**Project kick-off: slim six-axis arm**

Our dealers sell to small factories that load machines, sort parts and spray water-based coatings. They lose orders because we have no long arm for light work. We will build a floor-mounted, six-axis industrial robot arm, 200 a year. The control cabinet is a separate project.

- Payload: 6 kg, held close to the tool flange. Reach: 1,710 mm from the shoulder axis to the wrist's bending axis.
- Stations stand all round the arm, so it must be able to face any direction.
- It reaches through machine doors. Between elbow and wrist it may be at most 150 mm thick.
- Speed: at least 120°/s at the waist, 90°/s at the shoulder, 150°/s at the elbow and 200°/s at each wrist axis. Repeatability: ±0.1 mm.
- Mass: at most 110 kg, lifted by one hook. The base may cover 450 x 350 mm, without the cabinet's plug.
- Supply: 220 V three-phase, 3.8 kW.
- Floor plates already in use have four M16 anchors on a 222 mm square, and 8 mm dowels on a 172 x 222 mm rectangle. Tools fit ISO 9409-1-40-4-M6.
- With the power off, the arm must hold its load. Under ISO 10218-1 we want mechanical limits on the first three axes that withstand full drive torque.
- Dust and splashes: IP54.
- A dealer's fitter must be able to replace any cable below the elbow with hand tools, the arm standing.
- Works cost: 9,000 euros without the cabinet. Tooling: 60,000 euros.

We have lathes, machining centres, sheet-metal and welding shops, a paint line and assembly benches. Foundries, forges, moulders, extruders, gear cutters, heat treaters, circuit-board assemblers and the usual drive and bearing suppliers are within a day's drive.

The designer's answer:

**What the reach costs**

With the hand straight, the tool flange stands 1.868 m from the shoulder. The payload alone asks 6 x 9.81 x 1.868 = 110 N m there. With the arm's own weight, my estimate is 460 N m at the shoulder and 128 N m at the elbow, so the links load the drives more than the payload does. Two more cases matter: an emergency stop, and a drive that pushes into its mechanical limit at peak torque.

I split the reach into an upper arm of 920 mm and a forearm of 790 mm.

**Links that pass each other**

A forked elbow keeps the links in one plane, but the forearm then folds against the upper arm. I set the links side by side instead: the upper arm 125 mm from the waist axis, and the forearm 175 mm further out. The forearm folds to 10° from the upper arm and opens 65° past straight. The price is a sideways load that twists the upper arm.

The elbow motor sits on its joint. Moving it to the shoulder would save 3.2 x 9.81 x 0.92 = 29 N m, but would need a 920 mm belt or rod. A balancing spring would relieve the shoulder, but a 540 N m drive copes without one, so I save its mass and cost.

**Three drives for the heavy axes**

A planetary gearbox with 3 arc minutes of play would let the wrist move 1.5 mm at full reach. I choose cycloidal reducers, whose own bearings also carry the links, and stock servo motors.

- **Waist:** 1 kW through 76/28 teeth and 36.57:1, together 99:1. It gives 265 N m rated and 660 peak. I estimate 260 J of motion at 145°/s; stopping that in 0.4 s asks 2 x 260 / (2.53 x 0.4) = 514 N m.
- **Shoulder:** 1.5 kW through 121:1, 540 N m rated and 1,350 peak, against 460 at rest.
- **Elbow:** 750 W through a 105:1 reducer, which gives 104:1 here because its case is the output; 167 N m rated and 412 peak, against 128.

A waist motor on the axis would block the cables. I hang it 78 mm to one side, partly in the pedestal and partly in a box on its side, under a deck 244 mm above the floor. The motor is 223 mm long and just fits. The gear pair leaves the middle free for a 35 mm cable tube.

**A wrist behind a 150 mm limit**

Motors at the elbow would need three nested shafts and bevel gears through the forearm. I put a hollow module at each wrist joint: strain wave reducer and frameless motor in a turned can, with brake, encoder and driver board on its back. The bought parts of the last two modules weigh 2.3 kg and cost the shoulder 2.3 x 9.81 x 1.71 = 39 N m. In return only one cable runs through the forearm.

The last axis lies 124 mm beside the forearm, so the hand can bend ±180°. The three wrist axes therefore don't meet in a point, which complicates the controller's arithmetic. With the hand bent square, the payload hangs 201 mm from the roll axis and asks 11.8 N m; with the head I estimate 17, against 34 rated. The bend axis lifts the payload at 158 mm, or 9.3 N m plus the head, against 24. A centred tool puts no gravity torque on the last axis, which has 7.8 N m.

The forearm runs in its own 70 x 100 x 13 crossed roller bearing. A 0.5 mm spring steel plate passes torque from the roll reducer, so the two bearings don't fight over alignment.

**Tubes between castings**

A one-piece cast arm would need a long pattern and core. I use drawn 6061 tubes, 120 x 5 and 95 x 3 mm, bonded and screwed into collars at both ends. At the thinned joints, screw holes aside, the drives' peaks bend them to 1,350 N m / 45,200 mm³ = 30 MPa and 412 / 16,350 = 25 MPa. Fatigue at those holes and in the bonds isn't shown, and must be worked out.

The base, turret, both arm hubs, elbow, wrist and head are hollow and curved. At 200 a year and with the tooling limit, I have them sand cast in A356-T6 rather than in steel moulds. This asks for 1.2 to 1.5° of draft, 3 mm of stock on machined faces, and openings that support the cores. Iron would threaten the mass limit. Round parts are turned, and covers, gaskets and brackets are laser cut, so they need no dies.

**Stops that give way first**

A fixed stop at the waist would cost part of the circle. A swinging steel toggle leans against either of two cheeks, so the waist turns ±180° and 2° more. Peak torque presses on it with 660 / 0.14 = 4.7 kN, and the motor at three times its rated current with up to 3 x 4 x 99 / 0.14 = 8.5 kN. A 24 x 10 mm bar of S355 would start to yield at 341 N m / 0.05 m = 6.8 kN, so I cut it from S500MC, which holds to 480 / 0.05 = 9.6 kN.

At the shoulder a lug, and at the elbow the ends of the housing's rim, meet slugs of soft aluminium. They see 12.6 kN on 16 mm diameter and 5.3 kN on 10 mm, or 63 and 67 MPa, against about 100 MPa at yield. An overrun at full speed crushes a cheap piece, which is then renewed.

**Grease in, splashes out**

O-rings close the static joints of the large drives, and bonded seals sit under screws that stand in grease. The waist holds about 2.1 litres. Two cored rooms in the turret keep 250 cm³ of air above it, so I expect warming by 30 K to add 0.3 bar. Whether the waist motor's oil seal stands that at 2,500 rpm is for its maker to confirm. Gaskets and lip seals keep dust and spray out of the wrist; its bend joint relies on the reducer's own seal.

**Cables that twist instead of rubbing**

Five cables run free for 0.75 m, round the pedestal and up through the waist tube. Half a turn twists them by 180 / 0.75 = 240° a metre. Three go on round the shoulder, 0.36 m free, at about 290° a metre. I specify cable for 360° and clamp it untwisted in the middle of each range. A slip ring passes the bend joint.

In-line couplings in the side box and behind the shoulder cover divide the runs. The clamps are slit or split, and their openings pass the couplings' plugs.

A separate enable core feeds the gate drivers of the wrist's motors, so a stop doesn't depend on firmware. Two cells keep the position counts, each through its own diode, so one can be changed while the other works.

**From the floor up, and apart again**

The waist reducer goes in from above and its motor from below. Then follow the turret with its adapter, the shoulder drive, the bonded upper arm, the elbow, the tested wrist modules, the harness and the covers. The shoulder motor comes off from outside. Eight long screws release the forearm in one piece. Gauge holes at each joint restore the zeros.

**Check against the brief**

- **Payload:** met on rated torque by the estimates above; to be tested. Sand-cast walls may add 12 kg, part of it far out, against 80 N m to spare at the shoulder; its load must be summed again with them. **Reach:** met, 920 + 790 = 1,710 mm.
- **Any direction:** met, ±180°.
- **Forearm:** met, 120 mm at its collars.
- **Speed:** the drives are rated at 145, 105, 170, 260, 240 and 375°/s; to be tested under load.
- **Repeatability:** to be tested. Play in the waist gears allows 0.12 / 57 / 36.57 x 1,710 = 0.1 mm at the wrist, half of the whole band. The reducers' own play comes on top; their makers must state it.
- **Mass:** I estimate 84 kg, and up to 96 kg with sand-cast walls. Both are below 110; to be weighed. One M10 eye bolt at the elbow, good for 170 kg at a slant, lifts it.
- **Base:** met, 383 x 288 mm with connector and toggle.
- **Supply:** 220 V is met. The motors' ratings and the full wrist supply add up to 3.85 kW before losses, so the arm would miss the 3.8 kW limit if all ran flat out. I therefore have the controller cap the combined draw at 3.8 kW, losses included, which slows moves that load every axis. The working draw is to be tested.
- **Floor and tool patterns:** met. The tool flange is 70 mm across to cover the nose, which would keep out tools that centre on the standard's 50 mm rim, so its front 8 mm are turned down to 50.
- **Holding:** met on brake ratings: 12 x 121 = 1,452 N m at the shoulder, 4 x 104 = 416 at the elbow, 0.5 x 80 = 40 at the roll axis and 0.5 x 100 = 50 at the bend axis, against loads of 460, 128, 17, and 9.3 plus the head.
- **Mechanical limits:** missed at the motors' full torque, and not shown at the peak torques above, to which I have the controller hold the motors: with the arm's weight on top, the elbow's slug sees (412 + 128) / 0.0785 = 6.9 kN or 88 MPa, too near a yield of about 100. At three times the rated current the toggle itself stands the waist motor's 8.5 kN, but the elbow motor's 3 x 2.4 x 104 / 0.0785 = 9.5 kN would crush its slug, and the shoulder motor's 3 x 6 x 121 / 0.107 = 20.4 kN brings its own to yield. The slugs must be made to stand these forces with the arm's weight on top, and the castings and the waist bearing behind toggle and slugs recalculated. Overruns are to be tested, but the waist's needs a sum first: at 9.6 kN its 260 J would bend the toggle by 27 mm, perhaps out of the lug's way.
- **IP54:** to be tested. An open 5 mm drain hole in the side box would let a 1 mm wire in, so an M6 screw on a bonded seal shuts it, taken out at service to let water off. **Cable replacement:** to be tested.
- **Cost and tooling:** not costed. Sand castings, drawn tubes, stock servo motors and laser-cut sheet serve both; quotes must settle them before release.

Weak spots that remain: the shoulder drive can overload the waist bearing, so I have the controller take 0.3 s to reach speed, which I estimate at 870 of 980 N m, and an emergency stop at 1,450 of 1,960. I have to redo both with the sand-cast walls. The last two axes have no mechanical stops. The turret covers six of the waist reducer's sixteen threads; the other ten hold about 2,500 N m by friction. A small casting void may remain in a flank of the turret, which carries the whole arm; I have the foundry chill that spot, and the first castings X-rayed. I still owe a strength sum that limits the void's size.

**Held back by its stops**

The model that follows doesn't have the stronger slugs yet, and the castings and the waist bearing behind toggle and slugs aren't recalculated. These, the other sums, answers and quotes still owed above, and the X-rays of the first turrets hold up its release; the power cap comes with the cabinet.

design.py (build123d, millimetres) builds the pieces and their assembly, and ends with product, the parts list, where each made piece names the folder of its shop programs. Its other words: bodies: what moves as one, the first standing still; joins: how the copies of a body hold; joints: a tree, each at 0 in the pose drawn; stops: copies that meet at the end of a range; couples: gears, screws, belts and cables; followers: pushed along until they touch; cables: drawn only; order: each copy with the way it comes from, and how far; show: about six seconds of the product at work; stands: false if it is held, hung or bolted down; mounted: what a wall, door or bench holds; yearly: how many are made in a year; spec: the ratings, loads, sizes and flows of such a product; drives: what moves each axis; tools: tool points with their payload. Part 1 of 5:

FILE: design.py
"""Slim six-axis industrial robot arm, 6 kg payload, 1710 mm reach."""

import functools
import math
from bisect import bisect
from collections import namedtuple
from itertools import accumulate

from build123d import *


# ---------------------------------------------------------------- fasteners and machined features

PITCH = {3: 0.5, 4: 0.7, 5: 0.8, 6: 1, 8: 1.25, 10: 1.5, 12: 1.75}
TAP_DRILL = {3: 2.5, 4: 3.3, 5: 4.2, 6: 5, 8: 6.8, 10: 8.5, 12: 10.2}
CLEARANCE = {3: 3.4, 4: 4.5, 5: 5.5, 6: 6.6, 8: 9, 10: 11, 12: 13.5}
HEAD = {3: (5.5, 2.5), 4: (7, 3), 5: (8.5, 4), 6: (10, 5), 8: (13, 6), 10: (16, 8), 12: (18, 10)}  # ISO 4762: diameter, key
SMALL_HEAD = {3: (4.5, 2)}
COUNTERBORE = {3: 6, 4: 7.5, 5: 10}
COUNTERSINK = 2.24  # ISO 10642: head over thread diameter
DRILL_POINT, JIG_POINT = 140, 118  # of carbide drills, and of the twist drills used in a jig
LEAD_IN = 0.5  # chamfer on every seat and spigot
FIT, SLIP = 0.03, 0.08  # comes off a spigot: in a turned or ground bore; in a milled one, or one that is parted in service
PRESS, FLOAT = 0.02, 0.02  # the waist wheel's bearing is tight on its journal (m5) and slides into its seat (H7)
BOND, LAND = 0.4, 7  # a tube is centred in its socket by two turned lands, with a glue gap between them: on the diameter, length of a land
STOCK = 3  # left on the castings for machining
DRAFT, LOFT_DRAFT = 1.2, 1.5  # degrees, on flat and on sculpted faces
PRINT_L = 35  # cores run this far out of a casting's mouth
CORD, GROOVE_W, GROOVE_D = 2, 2.7, 1.6  # O-rings and their grooves
SEAL_T = 1  # bonded seals under the heads of screws that stand in grease, and of the drain screw
PLUG_D, PLUG_PITCH, PLUG_L, PLUG_TAP = 10, 1, 8, 10  # DIN 906 grease plugs
WASHER = {8: (8.4, 16, 1.6), 10: (10.5, 20, 2), 12: (13, 24, 2.5)}  # ISO 7089: bore, outside, thickness
DOWEL_L, DOWEL_LEAD = {3: 10, 4: 20, 8: 24, 10: 30}, {3: 0.5, 4: 0.63, 8: 1.6, 10: 2}  # ISO 8734, half in each piece
DOWEL_TRAVEL = 1  # a pilot centres each link, so its dowel only clocks it, in a slot that points at the axis
PIN_PRESS = {4: 0.02, 16: 0.03}  # a pin that aluminium alone holds is p6 in an H7 hole
STOP_CUTTER, OVERRUN = 20, 2  # mills the faces of the stops; degrees from the controller's limit to a stop
ZERO_D, ZERO_DEPTH = 4, 4

# A slug of soft aluminium, glued in by its spigot. It stands its drive's peak torque
Buffer = namedtuple("Buffer", "d length spigot spigot_l")
SPIGOT_GLUE = 0.1

# A grip is a rubber pad, slit to each cable, that a screwed frame squeezes over a window. The window passes the cables' plugs
GRIP_L, GRIP_W, GRIP_R, GRIP_T, GRIP_FITTED, GRIP_SLIT, GRIP_FRAME_T = 62, 24, 6, 6, 5.1, 0.3, 3
GRIP_WINDOW, GRIP_SPOTS = (36, 17, 3), [(-25, 0), (25, 0)]
CLINCH_NUT = (7.9, 2, 5.4, 0.9)  # M4: body, its height, shank, its length

# The glands are split, and close round cables that have their plugs on
Gland = namedtuple("Gland", "d thread across height hexagon nut_across nut_t")
BUS_GLAND, HARNESS_GLAND = Gland(20, 9, 25, 27, 6.5, 26, 6), Gland(32, 10, 36, 35, 8.4, 41, 7)
GLAND_PITCH, GLAND_PLAY = 1.5, 0.3
POWER_COUPLING, SIGNAL_COUPLING = (36, 14, 10), (26, 13, 8)  # plug and socket, mated: length, width, height
NIPPLE_M, NIPPLE_THREAD, NIPPLE_WAY = 6, 5.5, 16  # DIN 71412 A, and the hole that lets a grease gun at it

# face: a plane whose z points out of the metal. thread: (size, pitch, length). sink: (diameter, depth), or (diameter, None) for a countersink.
Holes = namedtuple("Holes", "face spots d depth through thread sink reamed point", defaults=(False, None, None, False, DRILL_POINT))
# A face that is milled flat over a diameter, and the bores that step down from it: (diameter, depth, lead-in).
Seat = namedtuple("Seat", "face faced steps")


def circle(pcd, count, start=0):
    turns = [math.radians(start + 360 * k / count) for k in range(count)]
    return [(pcd / 2 * math.cos(t), pcd / 2 * math.sin(t)) for t in turns]


def grid(a, b):
    return [(a / 2, b / 2), (-a / 2, b / 2), (-a / 2, -b / 2), (a / 2, -b / 2)]


def up(z, x=0, y=0):
    return Plane((x, y, z), x_dir=(1, 0, 0), z_dir=(0, 0, 1))


def down(z, x=0, y=0):
    return Plane((x, y, z), x_dir=(1, 0, 0), z_dir=(0, 0, -1))


def ahead(x, y=0, z=0):
    return Plane((x, y, z), x_dir=(0, 1, 0), z_dir=(1, 0, 0))


def behind(x, y=0, z=0):
    return Plane((x, y, z), x_dir=(0, 1, 0), z_dir=(-1, 0, 0))


def around(x, radius, angle):
    """A face on a round link, angle degrees from its far side."""
    way = Vector(0, math.sin(math.radians(angle)), math.cos(math.radians(angle)))
    return Plane(way * radius + Vector(x, 0, 0), x_dir=(1, 0, 0), z_dir=way)


def radial(radius, angle, z):
    """A face that looks away from the z axis."""
    way = Vector(*circle(2, 1, angle)[0])
    return Plane(way * radius + Vector(0, 0, z), x_dir=(0, 0, 1), z_dir=way)


def beyond(angle, radius, along, z):
    """A face that looks back at the ray from the z axis at this angle, from so far beside it."""
    out, way = (Vector(*circle(2, 1, a)[0]) for a in (angle, angle + 90))
    return Plane(out * radius + way * along + Vector(0, 0, z), x_dir=out, z_dir=way * -math.copysign(1, along))


def tapped(face, spots, m, length, through=False):
    return Holes(face, spots, TAP_DRILL[m], length if through else length + 3 * PITCH[m], through, (m, PITCH[m], length))


def cleared(face, spots, m, depth, sink=None):
    return Holes(face, spots, CLEARANCE[m], depth, True, sink=sink)


def countersunk(face, spots, m, depth):
    return cleared(face, spots, m, depth, (COUNTERSINK * m, None))


def reamed(face, spots, d, depth, through=False, point=DRILL_POINT):
    return Holes(face, spots, d, depth, through, reamed=True, point=point)


def dowelled(face, spots, d):
    return reamed(face, spots, d, DOWEL_L[d] / 2 + 1)


def slotted(face, spots, d, wall=None):
    return Holes(face, spots, d, wall or DOWEL_L[d] / 2 + 1, bool(wall))


def zero_hole(face):
    return reamed(face, [(0, 0)], ZERO_D, ZERO_DEPTH, point=JIG_POINT)


def buffer_hole(face, buffer):
    return Holes(face, [(0, 0)], buffer.spigot, buffer.spigot_l + 1, point=JIG_POINT)


def grease_port(face, depth, through=True):
    return Holes(face, [(0, 0)], PLUG_D - PLUG_PITCH, depth, through, (PLUG_D, PLUG_PITCH, PLUG_TAP if depth > PLUG_TAP + 2 else depth), point=JIG_POINT)


# ---------------------------------------------------------------- axes

SHOULDER_HEIGHT = 530
UPPER_ARM, FOREARM, HAND = 920, 790, 158  # J2 to J3, J3 to J5, J5 to the tool flange
ARM_OFFSET, FOREARM_OFFSET, HEAD_OFFSET = 125, 175, 124  # each link stands this far behind the one before
LEAN, ELBOW_ANGLE, BEND_ANGLE = 30, 90, 90

# Each link has its own frame: origin on its joint, x along the link, z along the joint's axis toward the far side.
TURRET = Plane((0, 0, SHOULDER_HEIGHT), x_dir=(0, 0, 1), z_dir=(0, 1, 0)).location
LOWER = TURRET * Location((0, 0, ARM_OFFSET), (0, 0, LEAN))
UPPER = LOWER * Location((UPPER_ARM, 0, 0))
ELBOW = UPPER * Location((0, 0, FOREARM_OFFSET), (0, 0, -ELBOW_ANGLE))
WRIST = ELBOW * Location((FOREARM, 0, 0))
HEAD_FRAME = WRIST * Location((0, 0, HEAD_OFFSET), (0, 0, -BEND_ANGLE))

# ---------------------------------------------------------------- bought drives

Servo = namedtuple("Servo", "frame corner flange pilot pilot_h pcd m shaft shaft_l shaft_m key_l")
SERVO_130 = Servo(frame=130, corner=168, flange=14, pilot=110, pilot_h=5, pcd=145, m=8, shaft=22, shaft_l=57, shaft_m=8, key_l=32)
SERVO_80 = Servo(frame=80, corner=106, flange=8, pilot=70, pilot_h=5, pcd=90, m=5, shaft=19, shaft_l=35, shaft_m=5, key_l=20)
WAIST_MOTOR_L, SHOULDER_MOTOR_L, ELBOW_MOTOR_L = 223, 273, 162
SHAFT_COLLAR = 6  # the shaft's shoulder stands this far out of the flange
KEY, KEY_SUNK, KEYWAY = 6, 3.5, 2.8  # DIN 6885: width, depth in the shaft, depth in the hub
CAP_D, CAP_L, BRAKE_CASE_L = 98, 41, 46  # rear end of the 130 mm motors
SOCKETS, SOCKET_D, SOCKET_FROM, SOCKET_TO = (74, 20), 28, 60, 83  # power and encoder, from the rear end; thread; from the axis
PLUG_BODY, PLUG_DEPTH, PLUG_OUTLET, PLUG_OUTLET_Z = (34, 38), 12, 24, 26

# z = 0 where the case's flange seats; the output face looks up.
Cycloid = namedtuple("Cycloid", "od flange pilot low high case_spots case_m carrier face output_spots output_m seal dowel_spots dowel")
WAIST_REDUCER = Cycloid(od=222, flange=18, pilot=182, low=-30, high=26, case_spots=circle(197, 12, 15), case_m=8, carrier=160, face=31,
                        output_spots=circle(140, 16, 11.25), output_m=8, seal=120, dowel_spots=circle(140, 1, 180), dowel=8)
SHOULDER_REDUCER = Cycloid(od=183, flange=24, pilot=153, low=-13, high=46, case_spots=circle(168, 16, 11.25), case_m=8, carrier=135, face=52,
                           output_spots=circle(94, 8, 22.5), output_m=12, seal=72, dowel_spots=circle(94, 1), dowel=10)
ELBOW_REDUCER = Cycloid(od=145, flange=20, pilot=124, low=-20, high=39, case_spots=circle(135, 16, 11.25), case_m=6, carrier=105, face=45,
                        output_spots=circle(66, 6, 30), output_m=10, seal=94, dowel_spots=circle(66, 1), dowel=8)
WAIST_RATIO, SHOULDER_RATIO, ELBOW_RATIO = 36.57, 121, 105
CASE_RING = 7  # middle of the case's O-ring, under the flange

# A wrist module: hollow strain wave reducer, frameless motor and the can that holds them
Wave = namedtuple("Wave", "od flange pcd count body depth face length bore shaft output output_pcd output_count output_m input input_pcd")
Motor = namedtuple("Motor", "od stack length gap bore rim")
Module = namedtuple("Module", "wave motor ratio can_flange can_pcd")
ROLL = Module(Wave(95, 8, 84, 12, 74, 25.5, 19, 51.5, 21, 26, 62, 46, 8, 4, 34, 27.5), Motor(70, 10, 20, 51, 40, 2), 80, 116, 108)
BEND = Module(Wave(84, 7, 74, 12, 64, 28.5, 20, 56.5, 19, 24, 54, 40, 12, 3, 32, 25.5), Motor(60, 10, 19, 43, 33, 1.8), 100, 108, 97)
TWIST = Module(Wave(74, 7, 64, 8, 54, 26, 19, 52.5, 14, 18, 45, 34, 8, 3, 27, 20.5), Motor(50, 8, 16, 35, 26, 1.6), 80, 102, 93)
OUTPUT_PROUD, OUTPUT_PILOT, OUTPUT_DOWEL = 4, 3, 3  # the output stands out of the body, enters the next link, and clocks it
CAN_FLANGE_T, CAN_WALL, CAN_SCREWS = 8, 3, 8
NECK_D = 84  # a module passes this with its plugs in
# Behind the reducer's input end all three modules are laid out alike; distances from that end.
ROTOR_AT, STACK_AT, HUB_L, CAN_FLOOR, CAN_END = 2, 4, 16, 20, 27
ROTOR_SHAFT_D, ROTOR_SHAFT_BORE, ROTOR_SHAFT_L, ROTOR_SHAFT_FLAT, ROTOR_SPIGOT = 15, 12, 47, 6.9, 3
REAR_BEARING = (15, 24, 5)  # 6802
BRAKE_D, BRAKE_L, BRAKE_PCD, BOARD_PCD = 46, 14, 38, 54
BRAKE_SPOTS, READER_SPOTS, BOARD_SPOTS = circle(BRAKE_PCD, 3, 60), circle(BRAKE_PCD, 3), circle(BOARD_PCD, 3)
RING_D, RING_L, READER_L, READER_EAR, STANDOFF_L, STANDOFF_THREAD = 26, 5, 5, 2, 22, 6
BOARD_D, BOARD_FLAT, BOARD_BORE, BOARD_T, BOARD_HOLE = 70, 29, 12.7, 1.6, 3.2
BUS_IN_ANGLE, BUS_OUT_ANGLE, MOTOR_ANGLE = 180, 60, 300  # the board has a flat at each of its side-entry sockets
BRAKE_SOCKET, ENCODER_SOCKET = 11.5, -14  # beside the motor's
SOCKET_PEG_R, SOCKET_PEG_D, BUS_PEGS = 23.4, 3, 13.7
BOARD_AT = CAN_END + STANDOFF_L
LEAD_ANGLE, LEAD_HOLE = 90, 4
LINER_D, LINER_WALL, LINER_L, ROLL_LINER_L = 10, 1, 108, 148
SLIP_RING_D, SLIP_RING_L, SLIP_RING_AT, SLIP_RING_SHAFT, SLIP_RING_OUTLET = 12.5, 20, 47.5, 6, 16.5  # a capsule in the bore of J5's board

# Bell mouths that keep cables off the end of a steel tube
Bush = namedtuple("Bush", "d length bore flare head head_t")
LINER_BUSH = Bush(LINER_D - 2 * LINER_WALL, 4, 6, 1.2, LINER_D, 1.5)
BUSH_PRESS = 0.08

# Rubber-lined P-clips: bundle, from its axis to the screw and to the legs' end, straight and curved run of the rubber.
Clip = namedtuple("Clip", "d screw end run arc")
BASE_CLIP, HARNESS_CLIP, MOTOR_CLIP, BUS_CLIP = Clip(18, 16, 22, 7.49, 297), Clip(14, 14, 20, 6.48, 292), Clip(15, 14.5, 20.5, 6.74, 293), Clip(6, 11.5, 17.5, 4, 275)
CLIP_W, CLIP_T, CLIP_LINING, CLIP_BEND, CLIP_HOLE, CLIP_WIDE = 12, 0.8, 1.5, 1.5, 5.3, 14.4


def ring_recess(servo):
    """In the mouth of a motor's seat. The flange squeezes an O-ring in it, so the motor's spigot is plain."""
    return servo.pilot + 2 * GROOVE_W


def input_end(module):
    return module.wave.face + 1 - module.wave.length


def can_spots(module):
    return circle(module.can_pcd, CAN_SCREWS, 22.5)


def output_spots(module):
    return circle(module.wave.output_pcd, module.wave.output_count, 180 / module.wave.output_count)


def output_dowel(module):
    return circle(module.wave.output_pcd, 1)


def lead_radius(module):
    return (module.motor.od - 2 * module.motor.rim + module.motor.gap + 2) / 4


def module_seat(face, depth, module, neck):
    """Where a module's can is sunk into a link."""
    return Seat(face, 140, [(module.can_flange, depth, True), (NECK_D, depth + neck, False)])


# ---------------------------------------------------------------- base

PLATE_FRONT, PLATE_BACK, PLATE_W, PLATE_T, PLATE_R = -130, 219, 256, 20, 12
PEDESTAL_D, PEDESTAL_WALL, PEDESTAL_TOP = 225, 6, 377
RIM_D, RIM_T = 266, 18
BOX_BACK, BOX_W, BOX_TOP, BOX_WALL, TRAY_WALL = 215, 184, 305, 6, 6
FOOT_FILLET = 8
DECK, DECK_TOP, DECK_T, TRAY_FLOOR = 244, 266, 8, 266
WAIST_SEAT = 365
MODULE, PINION_TEETH, WHEEL_TEETH, BACKLASH = 1.5, 28, 76, 0.06
WAIST_MOTOR_X = MODULE * (PINION_TEETH + WHEEL_TEETH) / 2
GEAR_TOP, WHEEL_W, PINION_W, PINION_HUB = 304, 18, 21, 34
WHEEL_BEARING, TUBE_SEAL, BEARING_ROOM = (50, 65, 7), (35, 52, 5), 8
WHEEL_BORE, WHEEL_HUB, WAIST_BORE, WAIST_INPUT_D = 37, 53.5, 43, 80
WHEEL_SPOTS = circle(66, 6)
CABLE_TUBE_D, CABLE_TUBE_BORE, CABLE_TUBE_FLANGE, CABLE_TUBE_FLANGE_T, CABLE_TUBE_TOP, CABLE_TUBE_L = 35, 30, 64, 6, 408, 162
CABLE_TUBE_SPOTS = circle(50, 2)
SEAL_LEAD_IN = (3, 4)  # DIN 3760: off the shaft's diameter, length
TUBE_BUSH = Bush(CABLE_TUBE_BORE, 8, 24, 3, CABLE_TUBE_BORE + 1.5, 1)
# The cables through the waist: diameter, place in their bundle, and place in the grip at the top.
Lead = namedtuple("Lead", "d bundled gripped")
LOOM = {"shoulder motor": Lead(9, (3.3, -3.3), (4.5, 4)), "shoulder encoder": Lead(6, (5.2, 4), (9, -4.5)), "elbow motor": Lead(7, (-0.7, 5.6), (-1, -4.5)),
        "elbow encoder": Lead(6, (-5.9, 1.9), (-10.5, -4.5)), "wrist bus": Lead(6.5, (-4.2, -4.2), (-6.5, 4))}
PANEL_X, PANEL_Z, PANEL_W, PANEL_H, PANEL_T, PANEL_R = 218, 140, 150, 190, 2, 6
PAD_BEVEL = 1  # what milling leaves of the cast bevel round the panel's pad
WINDOW_W, WINDOW_H, WINDOW_R = 122, 162, 10
PANEL_SPOTS = [(y, z) for y in (-68, 68) for z in (-86, 0, 86)]
COVER_T, GASKET_T, GASKET_FITTED = 3, 1, 0.85
CONNECTOR_AT, CONNECTOR_CUT, CONNECTOR_SPOTS, CONNECTOR_DEPTH = (35, 22), (35, 82), grid(32, 103), 14  # size 16B bulkhead housing
BRACKET_Z, BRACKET_W, BRACKET_LEG, BRACKET_SHELF, BRACKET_T = -78, 110, 43, 40, 1.5
BRACKET_HOLES = [(-46, 36), (46, 36)]
CELL_D, CELL_L, CELL_Y, CELL_OUT, TIE_W, TIE_T = 26, 50, 27, 21, 4, 1  # ER26500
FUSE_BOARD_AT, FUSE_BOARD, FUSE_BOARD_SPOTS = (-25, -8), (52, 30), [(-21, 0), (21, 0)]
CELL_SOCKETS, BACKUP_SOCKET, SOCKET_H = [(9, -9), (-9, -9)], (0, 10), 6  # JST PH: two poles for a cell, three for the encoders' lead
POST_D, POST_L = 4.2, 8  # self-clinching standoffs
EARTH_STUD_AT, EARTH_STUD, LUG_T, WASHER_T = (-45, 45), (4, 12), 0.8, 0.8
BASE_CLIP_AT, BASE_EARTH_AT = (175, 8), (175, -9)  # on a tongue of the motor's pad
FLOOR_R, FLOOR_W, FLOOR_BACK, FLOOR_SUNK, FLOOR_PLAY = 119, 196, 215, 4.5, 0.5  # rebate of the floor cover
FLOOR_SPOTS = circle(224, 8, 22.5)[2:6] + [(x, y) for x in (90, 195) for y in (-91, 91)]
ANCHORS = grid(222, 222)
DATUM_X, DATUM_L, DATUM_DEPTH, DATUM_CUTTER = 67, 30, 4, 20  # a milled notch in the near edge of the foot, which a stop on the floor bears on
DATUM_WAY = down(PLATE_T + STOCK, DATUM_X, DATUM_DEPTH - (PLATE_W + DATUM_CUTTER) / 2)
RIB_W, RIB_X = 28, 135
# J1's stop is a toggle on the far side, which a lug of the turret lays against either of two cheeks: J1 makes a whole turn and 2 degrees more each way.
TOGGLE_Y, TOGGLE_Z, TOGGLE_SWING = 135, 262, 14
TOGGLE_L, TOGGLE_W, TOGGLE_T, TOGGLE_EYE, TOGGLE_PLAY = 136, 24, 10, 32, 0.3
TOGGLE_PIN_D, TOGGLE_PIN_L, TOGGLE_PIN_M, TOGGLE_PIN_THREAD, TOGGLE_WASHER = 16, 40, 8, 16, (8.4, 24, 2)
TOGGLE_BOSS_D, TOGGLE_BOSS_ROOT = 34, 94
CHEEK_FROM, CHEEK_TO, CHEEK_SPAN, CHEEK_H, CHEEK_SUNK = 58, 78, 110, 12, 2  # as cast: above the pivot; over both; out of the toggle's face; floor behind it
WAIST_LUG_Z, WAIST_LUG_W, WAIST_LUG_H, WAIST_LUG_R = 390, 30, 19, 147

BASE_TOP = Seat(up(PEDESTAL_TOP), RIM_D + 14, [(WAIST_REDUCER.od + 2, PEDESTAL_TOP - WAIST_SEAT, False), (WAIST_REDUCER.pilot, 50, True)])
BASE_CASE_HOLES = tapped(up(WAIST_SEAT), WAIST_REDUCER.case_spots, 8, 19)
DECK_SEAT = Seat(up(DECK_TOP), 84, [(WHEEL_BEARING[1] + FLOAT, BEARING_ROOM, True), (TUBE_SEAL[1], BEARING_ROOM + TUBE_SEAL[2], True), (CABLE_TUBE_D + 1, DECK_TOP - DECK, False)])
WAIST_MOTOR_SEAT = Seat(down(DECK, WAIST_MOTOR_X), 0, [(ring_recess(SERVO_130), GROOVE_D, False), (SERVO_130.pilot, SERVO_130.pilot_h + 1, True), (48, DECK_TOP - DECK + 2, False)])
WAIST_MOTOR_PAD, PAD_TONGUE = (188, 136, 52), (64, 38, 157)  # length, width, middle; the pad also closes the seat of the wheel's bearing from below
WAIST_MOTOR_HOLES = tapped(WAIST_MOTOR_SEAT.face, circle(SERVO_130.pcd, 4, 45), 8, 13)
ANCHOR_HOLES = Holes(up(PLATE_T - 1), ANCHORS, 18, PLATE_T - 1, True)  # M16
ANCHOR_SPOT_FACES = ANCHOR_HOLES._replace(face=up(PLATE_T + 11), sink=(34, 12))  # for washers ISO 7089, 30 across
DOWEL_HOLES = Holes(down(0), grid(172, 222), 8, PLATE_T + 4, True, reamed=True)
PANEL_HOLES = tapped(ahead(PANEL_X, 0, PANEL_Z), PANEL_SPOTS, 4, PANEL_X - BOX_BACK + BOX_WALL + 2, True)
FLOOR_HOLES = tapped(down(FLOOR_SUNK), FLOOR_SPOTS, 3, 6)
BASE_CLIP_HOLE, BASE_EARTH_HOLE = tapped(down(DECK, *BASE_CLIP_AT), [(0, 0)], 5, 12), tapped(down(DECK, *BASE_EARTH_AT), [(0, 0)], 4, 12)
BASE_PORT_BOSS = 4
BASE_PORT = grease_port(radial(PEDESTAL_D / 2 + BASE_PORT_BOSS, 115, 276), PEDESTAL_WALL + BASE_PORT_BOSS + 1)  # J1's inlet
DRAIN_X = PLATE_BACK + 2 * STOCK
BASE_DRAIN = Holes(ahead(DRAIN_X, 0, FLOOR_SUNK + 4), [(0, 0)], TAP_DRILL[6], DRAIN_X - BOX_BACK + BOX_WALL + 2, True, (6, PITCH[6], 11), (12, 1))  # shut by a sealed screw
TRAY_DRAIN = Holes(ahead(BOX_BACK, 0, TRAY_FLOOR + 3), [(0, 0)], 5, BOX_WALL + 2, True)  # the tray lies outside the seals
TOGGLE_PIN_OUT = TOGGLE_T + TOGGLE_PLAY
TOGGLE_SEAT = Seat(Plane((0, TOGGLE_Y, TOGGLE_Z), x_dir=(-1, 0, 0), z_dir=(0, 1, 0)), TOGGLE_BOSS_D + 6, [])
TOGGLE_PIN_HOLE = reamed(TOGGLE_SEAT.face, [(0, 0)], TOGGLE_PIN_D, TOGGLE_PIN_L - TOGGLE_PIN_OUT + 1, point=JIG_POINT)
BASE_ZERO = zero_hole(radial(RIM_D / 2, 90, PEDESTAL_TOP - 7))


def cheek(height):
    """How far the root of a cheek lies from the middle, at this height above the toggle's pivot."""
    swing = math.radians(TOGGLE_SWING)
    return (TOGGLE_W / 2 - CHEEK_SUNK * math.tan(math.radians(DRAFT))) / math.cos(swing) + height * math.tan(swing)


# ---------------------------------------------------------------- turret and shoulder

TURRET_FOOT, TURRET_D, TURRET_PARTING = PEDESTAL_TOP + 2 - SHOULDER_HEIGHT, 260, -12
DISC_R, DISC_FRONT, DISC_BACK = 116, -45, 20
TURRET_ROWS = [(TURRET_FOOT - STOCK - 2, 130, -130, 130, 2.2, 2), (-136, 130, -130, 130, 2.2, 2), (-124, 130, -126, 120, 2.2, 2), (-113, 130, -108, 88, 2.3, 2.1),
               (-101, 129, -82, 58, 3, 2.6), (-86, 127, -66, 41, 4, 3.6), (-66, 122, -55, 29, 5.5, 5), (-40, 117, -47, 22, 7, 7), (DISC_R, DISC_R, DISC_FRONT, DISC_BACK, 8, 8)]
POCKET_R, POCKET_FLOOR, POCKET_W, POCKET_SILL, POCKET_CORNER = 103, -26, 180, -99, 22
BACK_POCKET_R, BACK_SILL = 99, -114
FRONT_LEDGE, BACK_LEDGE, LEDGE_CUTTER = (-102, 48, -49), (-118, 68, 28), 20  # flats under the carrier screws: height, half length, inner end
TUNNEL_X, TUNNEL_WAY, TUNNEL_RAMP = BACK_LEDGE[0] + GRIP_W / 2 + 0.5, 34, 5  # the cables leave the waist tube by the far side: middle of the mouth, way up, fall of the floor
WAIST_GRIP_FACE = Plane((TUNNEL_X, 0, BACK_LEDGE[2]), x_dir=(0, 1, 0), z_dir=(0, 0, 1))
WAIST_GRIP_WAY, GRIP_PAD_L = WAIST_GRIP_FACE.shift_origin(WAIST_GRIP_FACE.from_local_coords((0, -LEDGE_CUTTER / 2))), GRIP_L + 4  # the rear flat's floor runs on over the grip's pad
CARRIER_FACE = WAIST_SEAT + WAIST_REDUCER.face - SHOULDER_HEIGHT
GALLERY_D, GALLERY_H = 110, 6  # J1's grease gathers over the carrier on its way to the outlet
# Two cored rooms above the outlet stay full of air, 250 cm3 over 2.1 litres of grease: warming by 30 K puts 0.3 bar on the seals
AIR_ROOM, AIR_ROOM_R, AIR_ROOM_Z, AIR_NECK = [(-116, 38), (-116, 118), (-86, 116), (-45, 107), (-45, 38)], 99, (-19, 13), (15, 26)
SHOULDER_MOTOR_Z, SHOULDER_SEAT = -42, 2
SHOULDER_ADAPTER_D, SHOULDER_ADAPTER_PILOT, SHOULDER_WEB = 186, 120, 7
SHOULDER_ADAPTER_SPOTS = circle(140, 8, 22.5)
# A lug on the arm's hub meets a buffer just beyond each end of J2's range; each stands on a rib that runs down into the foot.
# A buffer stands 20 kN, and the drive's peak gives 13. An overrun at full speed, 140 J, shortens it by 7 mm, or 4 degrees
SHOULDER_BACK, SHOULDER_FORWARD, SHOULDER_CRUSH = 90, 115, 4  # degrees from upright; taken by a buffer
SHOULDER_BUFFER, SHOULDER_STOP_R, SHOULDER_STOP_Z = Buffer(16, 28, 8, 8), 107, 36
SHOULDER_LUG_W, SHOULDER_LUG_R, SHOULDER_LUG_Z = 32, 118, 25
STOP_RIB_W, STOP_RIB_L, STOP_RIB_TOP = 32, 54, 47
SHOULDER_LUG_ANGLE = (SHOULDER_FORWARD - SHOULDER_BACK) / 2
SHOULDER_STOPS = [beyond(side * ((SHOULDER_FORWARD + SHOULDER_BACK) / 2 + OVERRUN), SHOULDER_STOP_R, side * (SHOULDER_LUG_W / 2 + SHOULDER_BUFFER.length), SHOULDER_STOP_Z) for side in (1, -1)]


def along_stop(face, z, out=0):
    """A level plane at height z, so far in front of a stop's face, with x along that face."""
    origin = face.origin + face.z_dir * out
    return Plane((origin.X, origin.Y, z), x_dir=face.z_dir.cross(Vector(0, 0, 1)), z_dir=(0, 0, 1))


SHOULDER_STOP_WAYS = [along_stop(face, SHOULDER_STOP_Z - SHOULDER_BUFFER.d / 2 - 2, STOP_CUTTER / 2) for face in SHOULDER_STOPS]
MOTOR_CLIP_SEAT = Seat(along_stop(SHOULDER_STOPS[0], STOP_RIB_TOP - 2, -26), 36, [])

TURRET_UNDERSIDE = Seat(behind(TURRET_FOOT), TURRET_D + 12, [
    (WAIST_REDUCER.od + 6, 6, False), (WAIST_REDUCER.od - 8, CARRIER_FACE - 3 - TURRET_FOOT, False), (WAIST_REDUCER.carrier, CARRIER_FACE - TURRET_FOOT, True),
    (GALLERY_D, CARRIER_FACE + GALLERY_H - TURRET_FOOT, False), (CABLE_TUBE_FLANGE, CABLE_TUBE_TOP - SHOULDER_HEIGHT - TURRET_FOOT, True),
    (TUNNEL_WAY, TUNNEL_X - GRIP_WINDOW[1] / 2 - TUNNEL_RAMP + 1 - TURRET_FOOT, False)])
# The disc stands over six of the carrier's sixteen threads. The other ten hold 2500 N m by friction, and stay shut to 5500 N m of tilt.
TURRET_FRONT_HOLES = cleared(behind(CARRIER_FACE), [p for p in WAIST_REDUCER.output_spots if p[1] > 50], 8, FRONT_LEDGE[0] - CARRIER_FACE)
TURRET_BACK_HOLES = cleared(behind(CARRIER_FACE), [p for p in WAIST_REDUCER.output_spots if p[1] < -30], 8, BACK_LEDGE[0] - CARRIER_FACE)
TURRET_DOWEL_SLOT = slotted(behind(CARRIER_FACE), WAIST_REDUCER.dowel_spots, WAIST_REDUCER.dowel)
TURRET_TUBE_HOLES = tapped(behind(CABLE_TUBE_TOP - SHOULDER_HEIGHT), CABLE_TUBE_SPOTS, 4, 8)
BUNDLE_CLIP_Z = 92
TURRET_CLIP_HOLE = tapped(behind(CARRIER_FACE - 3), [(HARNESS_CLIP.screw, -BUNDLE_CLIP_Z)], 5, BACK_LEDGE[0] - CARRIER_FACE + 3, True)
TURRET_FRONT = Seat(down(POCKET_FLOOR), SHOULDER_ADAPTER_D + 4, [(SHOULDER_ADAPTER_PILOT, SHOULDER_WEB, True)])
TURRET_BACK = Seat(up(DISC_BACK), 0, [(SHOULDER_REDUCER.od + 2, DISC_BACK - SHOULDER_SEAT, False), (SHOULDER_REDUCER.pilot, DISC_BACK - POCKET_FLOOR - SHOULDER_WEB, True)])
TURRET_CASE_HOLES = tapped(up(SHOULDER_SEAT), SHOULDER_REDUCER.case_spots, 8, 18)
TURRET_ADAPTER_HOLES = cleared(up(POCKET_FLOOR + SHOULDER_WEB), SHOULDER_ADAPTER_SPOTS, 6, SHOULDER_WEB)
TURRET_PORT = grease_port(radial(DISC_R, 90, TURRET_PARTING - 1), DISC_R - SHOULDER_REDUCER.pilot / 2 + 1)
WAIST_OUTLET = grease_port(around(CARRIER_FACE + GALLERY_H + 1.5, TURRET_D / 2 - 1, 90), (TURRET_D - GALLERY_D) / 2 + 6, False)  # above the whole reducer
SHOULDER_BUFFER_HOLES = [buffer_hole(face, SHOULDER_BUFFER) for face in SHOULDER_STOPS]
WAIST_GRIP_HOLES = tapped(WAIST_GRIP_FACE, GRIP_SPOTS, 4, 10)
MOTOR_CLIP_HOLE = tapped(MOTOR_CLIP_SEAT.face, [(0, -MOTOR_CLIP.screw / 2)], 5, 12)
TURRET_ZEROS = [zero_hole(around(TURRET_FOOT + 7, TURRET_D / 2, 0)), zero_hole(radial(DISC_R - 0.5, 90, 2))]

Adapter = namedtuple("Adapter", "d t pilot pilot_h bore servo fixing")  # z = 0 under the motor's flange; the casting is at z = t
SHOULDER_ADAPTER_T = POCKET_FLOOR - SHOULDER_MOTOR_Z
SHOULDER_ADAPTER = Adapter(SHOULDER_ADAPTER_D, SHOULDER_ADAPTER_T, SHOULDER_ADAPTER_PILOT, 7, 96, SERVO_130, tapped(up(SHOULDER_ADAPTER_T), SHOULDER_ADAPTER_SPOTS, 6, 10))

# ---------------------------------------------------------------- upper arm

ARM_TUBE_D, ARM_TUBE_WALL, COLLAR_D = 120, 5, 150
SKIM = 0.5  # turned off the ends of a drawn tube
ARM_SOCKET_D = ARM_TUBE_D - SKIM
LOWER_END, LOWER_SOCKET, UPPER_END, UPPER_SOCKET = 150, 70, -140, 40
ARM_TUBE_FROM, ARM_TUBE_TO = LOWER_END - LOWER_SOCKET, UPPER_ARM + UPPER_END + UPPER_SOCKET
SOCKET_SCREW_ANGLES = (-60, -30, 30, 60)  # on the far side
LOWER_R, LOWER_FACE, LOWER_BARREL_R = 98, -88, 93
LOWER_ROWS = [(-LOWER_R, LOWER_R, -75, 75, 2, 2.4), (25, 93, -75, 75, 2, 2.4), (55, 84, -75, 75, 2, 2.3), (90, 77, -75, 75, 2, 2.1), (120, 75, -75, 75, 2, 2), (LOWER_END + STOCK, 75, -75, 75, 2, 2)]
LOWER_ROOM_ROWS = [(-88, 88, -50, 42, 2.6, 4), (25, 85, -50, 42, 2.6, 4), (55, 76, -50, 42, 2.6, 4), (74, 69, -50, 42, 2.6, 3)]
LOWER_MOAT = (128, 166, -61)  # cored round the boss of the carrier screws: inside, outside, floor
LOWER_CARRIER = SHOULDER_SEAT + SHOULDER_REDUCER.face - ARM_OFFSET
LOWER_WEB, LOWER_THROAT = 18, 80

Cover = namedtuple("Cover", "d opening spots m hole")
LOWER_COVER = Cover(140, 120, circle(130, 6, 30), 3, HARNESS_GLAND.d + GLAND_PLAY)
LOWER_COVER_Z = 51
# The three cables that go on up the arm: their places in the turret's clip, across and upward. The gland in the cover holds them further apart.
ARM_BUNDLE, GLAND_SPREAD = {"elbow motor": (2.9, -2), "elbow encoder": (-3.5, -1.9), "wrist bus": (-0.2, 3.8)}, 1.5

LOWER_FRONT = Seat(down(LOWER_FACE), 2 * LOWER_BARREL_R + 4, [(SHOULDER_REDUCER.pilot + 4, LOWER_CARRIER - 4 - LOWER_FACE, False), (SHOULDER_REDUCER.carrier, LOWER_CARRIER - LOWER_FACE, True)])
LOWER_BACK = Seat(up(LOWER_COVER_Z), LOWER_COVER.d + 1, [(LOWER_COVER.opening, 24, False)])
LOWER_MOUTH = Seat(ahead(LOWER_END), COLLAR_D + 4, [(ARM_SOCKET_D, LOWER_SOCKET, True)])
LOWER_CARRIER_HOLES = cleared(down(LOWER_CARRIER), SHOULDER_REDUCER.output_spots, 12, LOWER_WEB)
LOWER_SPOT_FACES = Holes(up(LOWER_CARRIER + 2 * LOWER_WEB), [(x, -y) for x, y in SHOULDER_REDUCER.output_spots], CLEARANCE[12], LOWER_WEB + 1, True, sink=(WASHER[12][1] + 1, LOWER_WEB))
LOWER_COVER_HOLES = tapped(up(LOWER_COVER_Z), LOWER_COVER.spots, LOWER_COVER.m, 6)
LOWER_PORT = grease_port(up(LOWER_CARRIER + LOWER_WEB + STOCK), LOWER_WEB + STOCK)
LOWER_DOWEL_SLOT = slotted(down(LOWER_CARRIER), SHOULDER_REDUCER.dowel_spots, SHOULDER_REDUCER.dowel)
LOWER_ZERO = zero_hole(radial(LOWER_BARREL_R - 0.5, 90 - LEAN, LOWER_FACE + 7))


def socket_screws(x, outside, bore, m):
    return [countersunk(around(x, outside / 2, angle), [(0, 0)], m, (outside - bore) / 2 + 1) for angle in SOCKET_SCREW_ANGLES]


def tube_threads(places, d, wall, m):
    return [tapped(around(x, d / 2, angle), [(0, 0)], m, wall + 1, True) for x in places for angle in SOCKET_SCREW_ANGLES]


LOWER_SCREW_X, UPPER_SCREW_X = LOWER_END - 18, UPPER_END + 16
LOWER_SOCKET_HOLES = socket_screws(LOWER_SCREW_X, COLLAR_D, ARM_TUBE_D, 6)
UPPER_SOCKET_HOLES = socket_screws(UPPER_SCREW_X, COLLAR_D, ARM_TUBE_D, 6)
ARM_TUBE_HOLES = tube_threads((LOWER_SCREW_X, UPPER_ARM + UPPER_SCREW_X), ARM_TUBE_D, ARM_TUBE_WALL, 6)
ARM_GLAND_X = UPPER_ARM - 260
ARM_GLAND_HOLE = Holes(around(ARM_GLAND_X, ARM_TUBE_D / 2, 0), [(0, 0)], BUS_GLAND.d - GLAND_PITCH, ARM_TUBE_WALL + 1, True, (BUS_GLAND.d, GLAND_PITCH, ARM_TUBE_WALL + 1))

UPPER_R, UPPER_PARTING, UPPER_BACK_Z = 72, 0, 50
UPPER_ROWS = [(UPPER_END - STOCK, 75, -75, 75, 2, 2), (-116, 75, -75, 75, 2, 2), (-95, 75, -70, 69, 2.1, 2.3), (-65, 75, -53, 57, 2.8, 3.2), (-35, 74, -32, 53, 4, 4.5),
              (-12, 73, -21, 53, 5, 5.5), (UPPER_R, UPPER_R, -19, 53, 6, 6)]
UPPER_POCKET_R, UPPER_POCKET_FLOOR, UPPER_POCKET_W, UPPER_POCKET_SILL, UPPER_POCKET_CORNER = 60, -3, 104, -93, 30
UPPER_WINDOW_D, UPPER_WINDOW_X, UPPER_WINDOW_ROOF = 100, -80, 38  # the motor's leads come out of the tube here
UPPER_ROOM_END, UPPER_ROOM_FLOOR, UPPER_ROOM_R = -40, 5, 58  # cored on round the adapter's screws
BULKHEAD_D, BULKHEAD_X = ARM_TUBE_D - 2 * ARM_TUBE_WALL - BOND, UPPER_END + UPPER_SOCKET  # closes the tube's end
ARM_GRIP_Z, ELBOW_LEADS = -22, {"elbow motor": (12, 2), "elbow encoder": (2, -3)}  # on the bulkhead; the leads' places in the grip
# Just beyond each end of J3's range, a thickened end of the elbow's rim meets a buffer on a block of the hub.
# A buffer stands 7.8 kN, and the drive's peak gives 5.3. An overrun at full speed, 55 J, shortens it by 6 mm
ELBOW_FOLD, ELBOW_OPEN = 80, 155
ELBOW_BUFFER, ELBOW_STOP_R, ELBOW_STOP_Z, ELBOW_STOP_ANGLE = Buffer(10, 18, 6, 6), 78.5, 56.5, 24
STOP_BLOCK_FROM, STOP_BLOCK_TO, STOP_BLOCK_W, STOP_BLOCK_TOP, ELBOW_STOP_FACE = 68, 87, 46, 62, 16  # from the axis; width as cast; height; flat under a buffer
ELBOW_STOPS = [beyond(180 - side * ELBOW_STOP_ANGLE, ELBOW_STOP_R, side * ELBOW_BUFFER.length, ELBOW_STOP_Z) for side in (1, -1)]
ELBOW_STOP_WAYS = [along_stop(face, UPPER_BACK_Z, STOP_CUTTER / 2) for face in ELBOW_STOPS]
RIM_WAY = (STOP_BLOCK_TO - STOP_CUTTER / 2, ELBOW_STOP_ANGLE - 185, 370 - 2 * ELBOW_STOP_ANGLE)  # radius, start and sweep of the cut round the block
ELBOW_MOTOR_Z, UPPER_WEB = -15, 22
UPPER_CARRIER = UPPER_BACK_Z - 3
ELBOW_ADAPTER_T, ELBOW_ADAPTER_SPOTS = UPPER_POCKET_FLOOR - ELBOW_MOTOR_Z, circle(100, 4)
ELBOW_ADAPTER_PILOT_H = 10  # carries the O-ring beyond the run-out of the motor's threads
ELBOW_ADAPTER = Adapter(114, ELBOW_ADAPTER_T, 88, ELBOW_ADAPTER_PILOT_H, 62, SERVO_80, cleared(down(0), ELBOW_ADAPTER_SPOTS, 5, ELBOW_ADAPTER_T, (COUNTERBORE[5], 6)))
UPPER_FRONT = Seat(down(UPPER_POCKET_FLOOR), ELBOW_ADAPTER.d + 2, [(ELBOW_ADAPTER.pilot, UPPER_CARRIER - UPPER_WEB - UPPER_POCKET_FLOOR, True), (34, UPPER_CARRIER - UPPER_POCKET_FLOOR, False)])
UPPER_BACK = Seat(up(UPPER_BACK_Z), 2 * STOP_BLOCK_FROM, [(ELBOW_REDUCER.carrier, UPPER_BACK_Z - UPPER_CARRIER, True)])
STOP_BLOCK_SEAT = Seat(up(STOP_BLOCK_TOP), 2 * STOP_BLOCK_TO, [])
UPPER_MOUTH = Seat(behind(UPPER_END), COLLAR_D + 4, [(ARM_SOCKET_D, UPPER_SOCKET, True)])
UPPER_CARRIER_HOLES = cleared(up(UPPER_CARRIER), ELBOW_REDUCER.output_spots, 10, UPPER_WEB)
UPPER_ADAPTER_HOLES = tapped(down(UPPER_POCKET_FLOOR), ELBOW_ADAPTER_SPOTS, 5, 12)
UPPER_CLIP_SEAT = Seat(up(72, UPPER_SCREW_X, 0), 40, [])
UPPER_CLIP_HOLE = tapped(UPPER_CLIP_SEAT.face, [(0, 0)], 5, 13, True)
UPPER_PORT = grease_port(radial(UPPER_R, 90, 19), UPPER_R - ELBOW_ADAPTER.pilot / 2 + 1)
UPPER_DOWEL_SLOT = slotted(up(UPPER_CARRIER), ELBOW_REDUCER.dowel_spots, ELBOW_REDUCER.dowel)
ELBOW_BUFFER_HOLES = [buffer_hole(face, ELBOW_BUFFER) for face in ELBOW_STOPS]
UPPER_ZERO = zero_hole(radial(UPPER_R - 1, 90, 30))

# ---------------------------------------------------------------- elbow and forearm

ELBOW_R, ELBOW_WALL, ELBOW_END = 86, 7, 127
ELBOW_NECK = [(50, 83), (95, 70), (ELBOW_END + STOCK, 62)]  # along the forearm, radius
ELBOW_FACE, ELBOW_BARREL_R, ELBOW_BLEND = UPPER_BACK_Z + 2 - FOREARM_OFFSET, 79, 20
ELBOW_SEAT = UPPER_CARRIER + ELBOW_REDUCER.face - FOREARM_OFFSET
ELBOW_POCKET, ELBOW_FLOOR_T = ELBOW_SEAT - ELBOW_REDUCER.low + 3, 10
MARK_FROM, MARK_W, MARK_Z = 100, 14, -71  # pad for the zero mark of J4
LUG_X, LUG_D, LUG_Y, LUG_ROOT = 8, 30, 91, 63
# For an eye bolt DIN 580 M10, 170 kg at a slant. With the upper arm 5 degrees forward and the forearm level, the robot hangs 15 degrees aslant.
LIFTING_THREAD = tapped(around(LUG_X, LUG_Y, 90), [(0, 0)], 10, 18)
ELBOW_COVER, ELBOW_COVER_Z = Cover(112, 92, circle(102, 6, 30), 3, BUS_GLAND.d + GLAND_PLAY), 64
DUST_RING_D, DUST_RING_BORE = ELBOW_REDUCER.od + 2 - BOND, ELBOW_REDUCER.pilot + 1
DUST_RING_Z = ELBOW_SEAT - ELBOW_REDUCER.flange - ELBOW_REDUCER.case_m - COVER_T  # on the heads of the case's screws
ELBOW_NOTCH = (ELBOW_ANGLE - 180 - ELBOW_OPEN - OVERRUN - ELBOW_STOP_ANGLE, ELBOW_FOLD + ELBOW_OPEN + 2 * (OVERRUN + ELBOW_STOP_ANGLE))  # start and sweep
RIM_SWELL_D, RIM_SWELL_R = 90, 85.5  # the barrel swells softly at each end of the rim, to 9.5 thick: curve, and crest at the root
ROLL_AT, ELBOW_BULKHEAD = 74, 12
ELBOW_FRONT = Seat(down(ELBOW_FACE), 2 * RIM_SWELL_R, [(ELBOW_REDUCER.od + 2, ELBOW_SEAT - ELBOW_FACE, False), (ELBOW_REDUCER.pilot, ELBOW_POCKET - ELBOW_FACE, True)])
ELBOW_BACK = Seat(up(ELBOW_COVER_Z), ELBOW_COVER.d + 1, [(ELBOW_COVER.opening, 16, False)])
ELBOW_MOUTH = module_seat(ahead(ELBOW_END), ELBOW_END - ROLL_AT + CAN_FLANGE_T, ROLL, ELBOW_BULKHEAD)
ELBOW_CASE_HOLES = tapped(down(ELBOW_SEAT), ELBOW_REDUCER.case_spots, 6, 12)
ELBOW_COVER_HOLES = tapped(up(ELBOW_COVER_Z), ELBOW_COVER.spots, ELBOW_COVER.m, 6)
ELBOW_CAN_HOLES = tapped(ahead(ROLL_AT - CAN_FLANGE_T), can_spots(ROLL), 4, ELBOW_BULKHEAD, True)
ELBOW_PORTS = [grease_port(up(ELBOW_POCKET + ELBOW_FLOOR_T, x), ELBOW_FLOOR_T) for x in (0, -32)]  # for the key of the input gear's screw, and for the grease gun
ELBOW_ZEROS = [zero_hole(radial(ELBOW_BARREL_R + 0.5, 180, ELBOW_SEAT + 8)), zero_hole(down(MARK_Z, ELBOW_END - 8))]

FOREARM_TUBE_D, FOREARM_TUBE_WALL = 95, 3
FOREARM_SOCKET_D = FOREARM_TUBE_D - SKIM
CUFF_D, CUFF_FROM, CUFF_L, CUFF_SOCKET, CUFF_CHAMFER = 120, ELBOW_END + 1, 58, 40, 4

# The forearm runs in a crossed roller bearing of its own, which alone locates it. z = 0 where the reducer's flange seats
ROLL_BEARING, ROLL_BEARING_PITCH, ROLL_BEARING_Z = (70, 100, 13), 84.2, 29
ROLL_SHOULDERS, ROLL_SHOULDER_T = (79, 91), 5  # what bears on the inner and on the outer ring
NIP = 0.3  # the seats are this much shorter than the rings, which may be 0.1 under size, so that the clamp rings never bottom
ROLL_RING_Z, ROLL_HUB_Z = ROLL_BEARING_Z + ROLL_BEARING[2], ROLL_BEARING_Z - ROLL_SHOULDER_T
# Each of the two rings that clamp the bearing has a tooth, and these meet just beyond each end of J4's range.
ROLL_RING_T, TOOTH_W, TOOTH_GAP, TOOTH_RELIEF = 7.8, 6, 0.6, 0.4
ROLL_FLANGE_Z, CUFF_Z = ROLL_RING_Z + ROLL_RING_T, CUFF_FROM - ROLL_AT
ROLL_SPIGOT, ROLL_SPIGOT_END, ROLL_HUB_BORE, ROLL_HUB_RECESS = 46, 54, 40, (55, 4)
ROLL_SPOTS, ROLL_DOWEL_SPOTS, ROLL_DOWEL = circle(58, 8), circle(62, 1, 22.5), 4
ROLL_HUB_FACE = up(ROLL_RING_Z - NIP)
ROLL_HUB_THREADS = tapped(ROLL_HUB_FACE, ROLL_SPOTS, 5, 10)
ROLL_HUB_DOWEL_HOLE = reamed(ROLL_HUB_FACE, ROLL_DOWEL_SPOTS, ROLL_DOWEL, 7)
BEARING_HOUSING_HOLES = cleared(ROLL_HUB_FACE, can_spots(ROLL), 4, ROLL_RING_Z - NIP)
OUTER_RING_HOLES = cleared(up(ROLL_RING_T), can_spots(ROLL), 4, ROLL_RING_T)
INNER_RING_HOLES = [cleared(up(ROLL_RING_T), ROLL_SPOTS, 5, ROLL_RING_T), reamed(up(ROLL_RING_T), ROLL_DOWEL_SPOTS, ROLL_DOWEL, ROLL_RING_T, True)]
# A nipple on the far side feeds the groove in the bearing's outer ring, and a lip seal on the roll flange shuts the neck in front of it
NIPPLE_Z = ROLL_BEARING_Z + ROLL_BEARING[2] / 2
NIPPLE_HOLE = tapped(radial(ROLL.can_flange / 2, 90, NIPPLE_Z), [(0, 0)], NIPPLE_M, (ROLL.can_flange - ROLL_BEARING[1]) / 2 + 0.5, True)
ELBOW_NIPPLE_WAY = Holes(around(ROLL_AT + NIPPLE_Z, ROLL.can_flange / 2 + 10, 0), [(0, 0)], NIPPLE_WAY, 11, True)
ROLL_SEAL, SEAL_RING_T, SEAL_RING_BOSS, SEAL_RING_SEAT, SEAL_RING_L, SEAL_RING_BORE = (70, 90, 7), 3, 98, 7.5, 8.5, 80
SEAL_RING_HOLES = cleared(up(SEAL_RING_T), can_spots(ROLL), 4, SEAL_RING_T)

# The collar is screwed from outside to a flange that it hides, so that an L-key takes the forearm off J4 in one piece.
ROLL_FLANGE_D, ROLL_FLANGE_T, CUFF_SKIRT = 115, 10, (117, 5)
CUFF_SEAT = CUFF_SKIRT[1] + ROLL_FLANGE_T
ROLL_DISC_Z, FLEX_Z = CUFF_Z + CUFF_SKIRT[1], CUFF_Z + CUFF_SEAT
CUFF_SPOTS, CUFF_DOWEL_SPOTS, CUFF_GRIP = circle(107, 8, 22.5), circle(105, 1), 32
ROLL_FLANGE_FACE = up(FLEX_Z)
ROLL_FLANGE_HOLES = cleared(ROLL_FLANGE_FACE, ROLL_SPOTS, 5, FLEX_Z - ROLL_FLANGE_Z, (COUNTERBORE[5], 6))
ROLL_FLANGE_THREADS = tapped(ROLL_FLANGE_FACE, CUFF_SPOTS, 4, ROLL_FLANGE_T, True)
ROLL_FLANGE_DOWEL_HOLE = reamed(ROLL_FLANGE_FACE, ROLL_DOWEL_SPOTS, ROLL_DOWEL, ROLL_FLANGE_HOLES.depth, True)
ROLL_FLANGE_DOWEL_SLOT = slotted(ROLL_FLANGE_FACE, CUFF_DOWEL_SPOTS, ROLL_DOWEL + PIN_PRESS[ROLL_DOWEL], ROLL_FLANGE_T)

# J4's reducer takes only torque: its quill passes through the hub without touching, and drives the flange by a thin plate.
# The plate is screwed down last and finds its own centre. It gives 1 mm to 1 kN along the axis, so a stack that is 0.1 out puts 100 N on the bearings
QUILL_D, QUILL_FLANGE_D, QUILL_FLANGE_T = 36, 68, 4
FLEX_D, FLEX_BORE, FLEX_T, FLEX_ROOM = 88, 14, 0.5, (70, 1)
FLEX_INNER_SPOTS, FLEX_OUTER_SPOTS = circle(28, 10), circle(80, 8, 22.5)
QUILL_Z, QUILL_FACE = ROLL.wave.face - OUTPUT_PILOT, up(ROLL.wave.face + QUILL_FLANGE_T)
QUILL_HOLES = cleared(QUILL_FACE, output_spots(ROLL), 4, QUILL_FLANGE_T)
QUILL_DOWEL_SLOT = slotted(down(ROLL.wave.face), output_dowel(ROLL), OUTPUT_DOWEL, QUILL_FLANGE_T)
QUILL_THREADS = tapped(ROLL_FLANGE_FACE, FLEX_INNER_SPOTS, 4, 11)
QUILL_LINER_HOLE = reamed(ROLL_FLANGE_FACE, [(0, 0)], LINER_D + 0.1, FLEX_Z - ROLL.wave.face - 2, True)
FLEX_THREADS = tapped(ROLL_FLANGE_FACE, FLEX_OUTER_SPOTS, 4, ROLL_FLANGE_T, True)

CUFF_HOLES = cleared(up(CUFF_L), CUFF_SPOTS, 4, CUFF_L - CUFF_SEAT + 1, (COUNTERBORE[4], CUFF_L - CUFF_SEAT - CUFF_GRIP))
CUFF_DOWEL_HOLE = dowelled(down(CUFF_SEAT), CUFF_DOWEL_SPOTS, ROLL_DOWEL)
CUFF_ZERO = zero_hole(radial(CUFF_D / 2, -90, CUFF_SEAT + 4))
CUFF_SCREW_X = CUFF_L - 20
CUFF_SOCKET_HOLES = [h._replace(face=Plane(ahead(0).location.inverse() * h.face.location)) for h in socket_screws(CUFF_SCREW_X, CUFF_D, FOREARM_TUBE_D, 4)]

# ---------------------------------------------------------------- wrist

WRIST_R, WRIST_FRONT, WRIST_FACE, WRIST_BLEND = 67, -54, 61, 12
WRIST_DRUM = [(52, WRIST_FRONT, 1.3), (62.5, -36, 0.3), (WRIST_R, 0, 0), (66.8, 9, -0.035), (65.5, 35, -0.07), (63, WRIST_FACE + STOCK, -0.11)]  # radius, z, slope
WRIST_ROOM = [(51, -40, 1.3), (58, -27, 0.3), (61, 0, 0), (60, 22, -0.07), (58, 37, -0.14)]
WRIST_END, WRIST_SOCKET, WRIST_COLLAR_D, WRIST_THROAT = -92, 30, 120, 76
WRIST_NECK_ROWS = [(WRIST_END - STOCK, 60, -60, 60, 2, 2), (-72, 60, -60, 60, 2, 2), (-45, 60, -50, 55, 2, 2), (-10, 57, -38, 46, 2, 2)]
WRIST_COVER, WRIST_COVER_Z = Cover(98, 80, circle(89, 4), 3, 0), WRIST_FRONT + COVER_T + GASKET_FITTED
BEND_AT = 58
WRIST_NEAR = Seat(down(WRIST_COVER_Z), WRIST_COVER.d + 1, [(WRIST_COVER.opening, 12, False)])
WRIST_FAR = module_seat(up(WRIST_FACE), WRIST_FACE - BEND_AT + CAN_FLANGE_T, BEND, 16)
WRIST_MOUTH = Seat(behind(WRIST_END), WRIST_COLLAR_D + 4, [(FOREARM_SOCKET_D, WRIST_SOCKET, True)])
WRIST_COVER_HOLES = tapped(down(WRIST_COVER_Z), WRIST_COVER.spots, WRIST_COVER.m, 6)
WRIST_CAN_HOLES = tapped(up(BEND_AT - CAN_FLANGE_T), can_spots(BEND), 4, 9)
WRIST_ZERO = zero_hole(radial(WRIST_R - 2, 0, 43))
WRIST_SCREW_X = WRIST_END + WRIST_SOCKET / 2
WRIST_SOCKET_HOLES = socket_screws(WRIST_SCREW_X, WRIST_COLLAR_D, FOREARM_TUBE_D, 4)
FOREARM_TUBE_FROM, FOREARM_TUBE_TO = CUFF_FROM + CUFF_L - CUFF_SOCKET, FOREARM + WRIST_END + WRIST_SOCKET
FOREARM_TUBE_HOLES = tube_threads((CUFF_FROM + CUFF_SCREW_X, FOREARM + WRIST_SCREW_X), FOREARM_TUBE_D, FOREARM_TUBE_WALL, 4)

HEAD_TOP, HEAD_END, HEAD_FACE = -74, 104, WRIST_FACE + 2 - HEAD_OFFSET
HEAD_ROWS = [(HEAD_TOP, 64, -63, 45, 5, 6), (25, 63, -63, 46, 4.5, 5), (55, 62, -62, 53, 3, 3), (85, 62, -62, 61, 2.1, 2.1), (HEAD_END + STOCK, 62, -62, 62, 2, 2)]
HEAD_ROOM_ROWS = [(-68, 58, -42, 39, 4.5, 6), (25, 57, -42, 40, 4.2, 5), (49, 56, -42, 45, 3.1, 4), (64, 55, -52, 50, 2.5, 2.6), (72, 52, -52, 49, 2.3, 2.3)]
HEAD_OUTPUT, HEAD_WEB = BEND_AT + BEND.wave.face - HEAD_OFFSET, 7
HEAD_COVER, HEAD_COVER_Z = Cover(70, 52, circle(61, 4, 45), 3, 0), 42
TWIST_AT = 92
HEAD_NEAR = Seat(down(HEAD_FACE), 140, [(BEND.wave.od + 4, HEAD_OUTPUT - OUTPUT_PILOT - HEAD_FACE, False), (BEND.wave.output, HEAD_OUTPUT - HEAD_FACE, True), (BEND.wave.shaft + 4, HEAD_OUTPUT + 2 - HEAD_FACE, False)])
HEAD_FAR = Seat(up(HEAD_COVER_Z), HEAD_COVER.d + 1, [(HEAD_COVER.opening, HEAD_COVER_Z - HEAD_OUTPUT - HEAD_WEB, False)])
HEAD_MOUTH = module_seat(ahead(HEAD_END), HEAD_END - TWIST_AT + CAN_FLANGE_T, TWIST, 16)
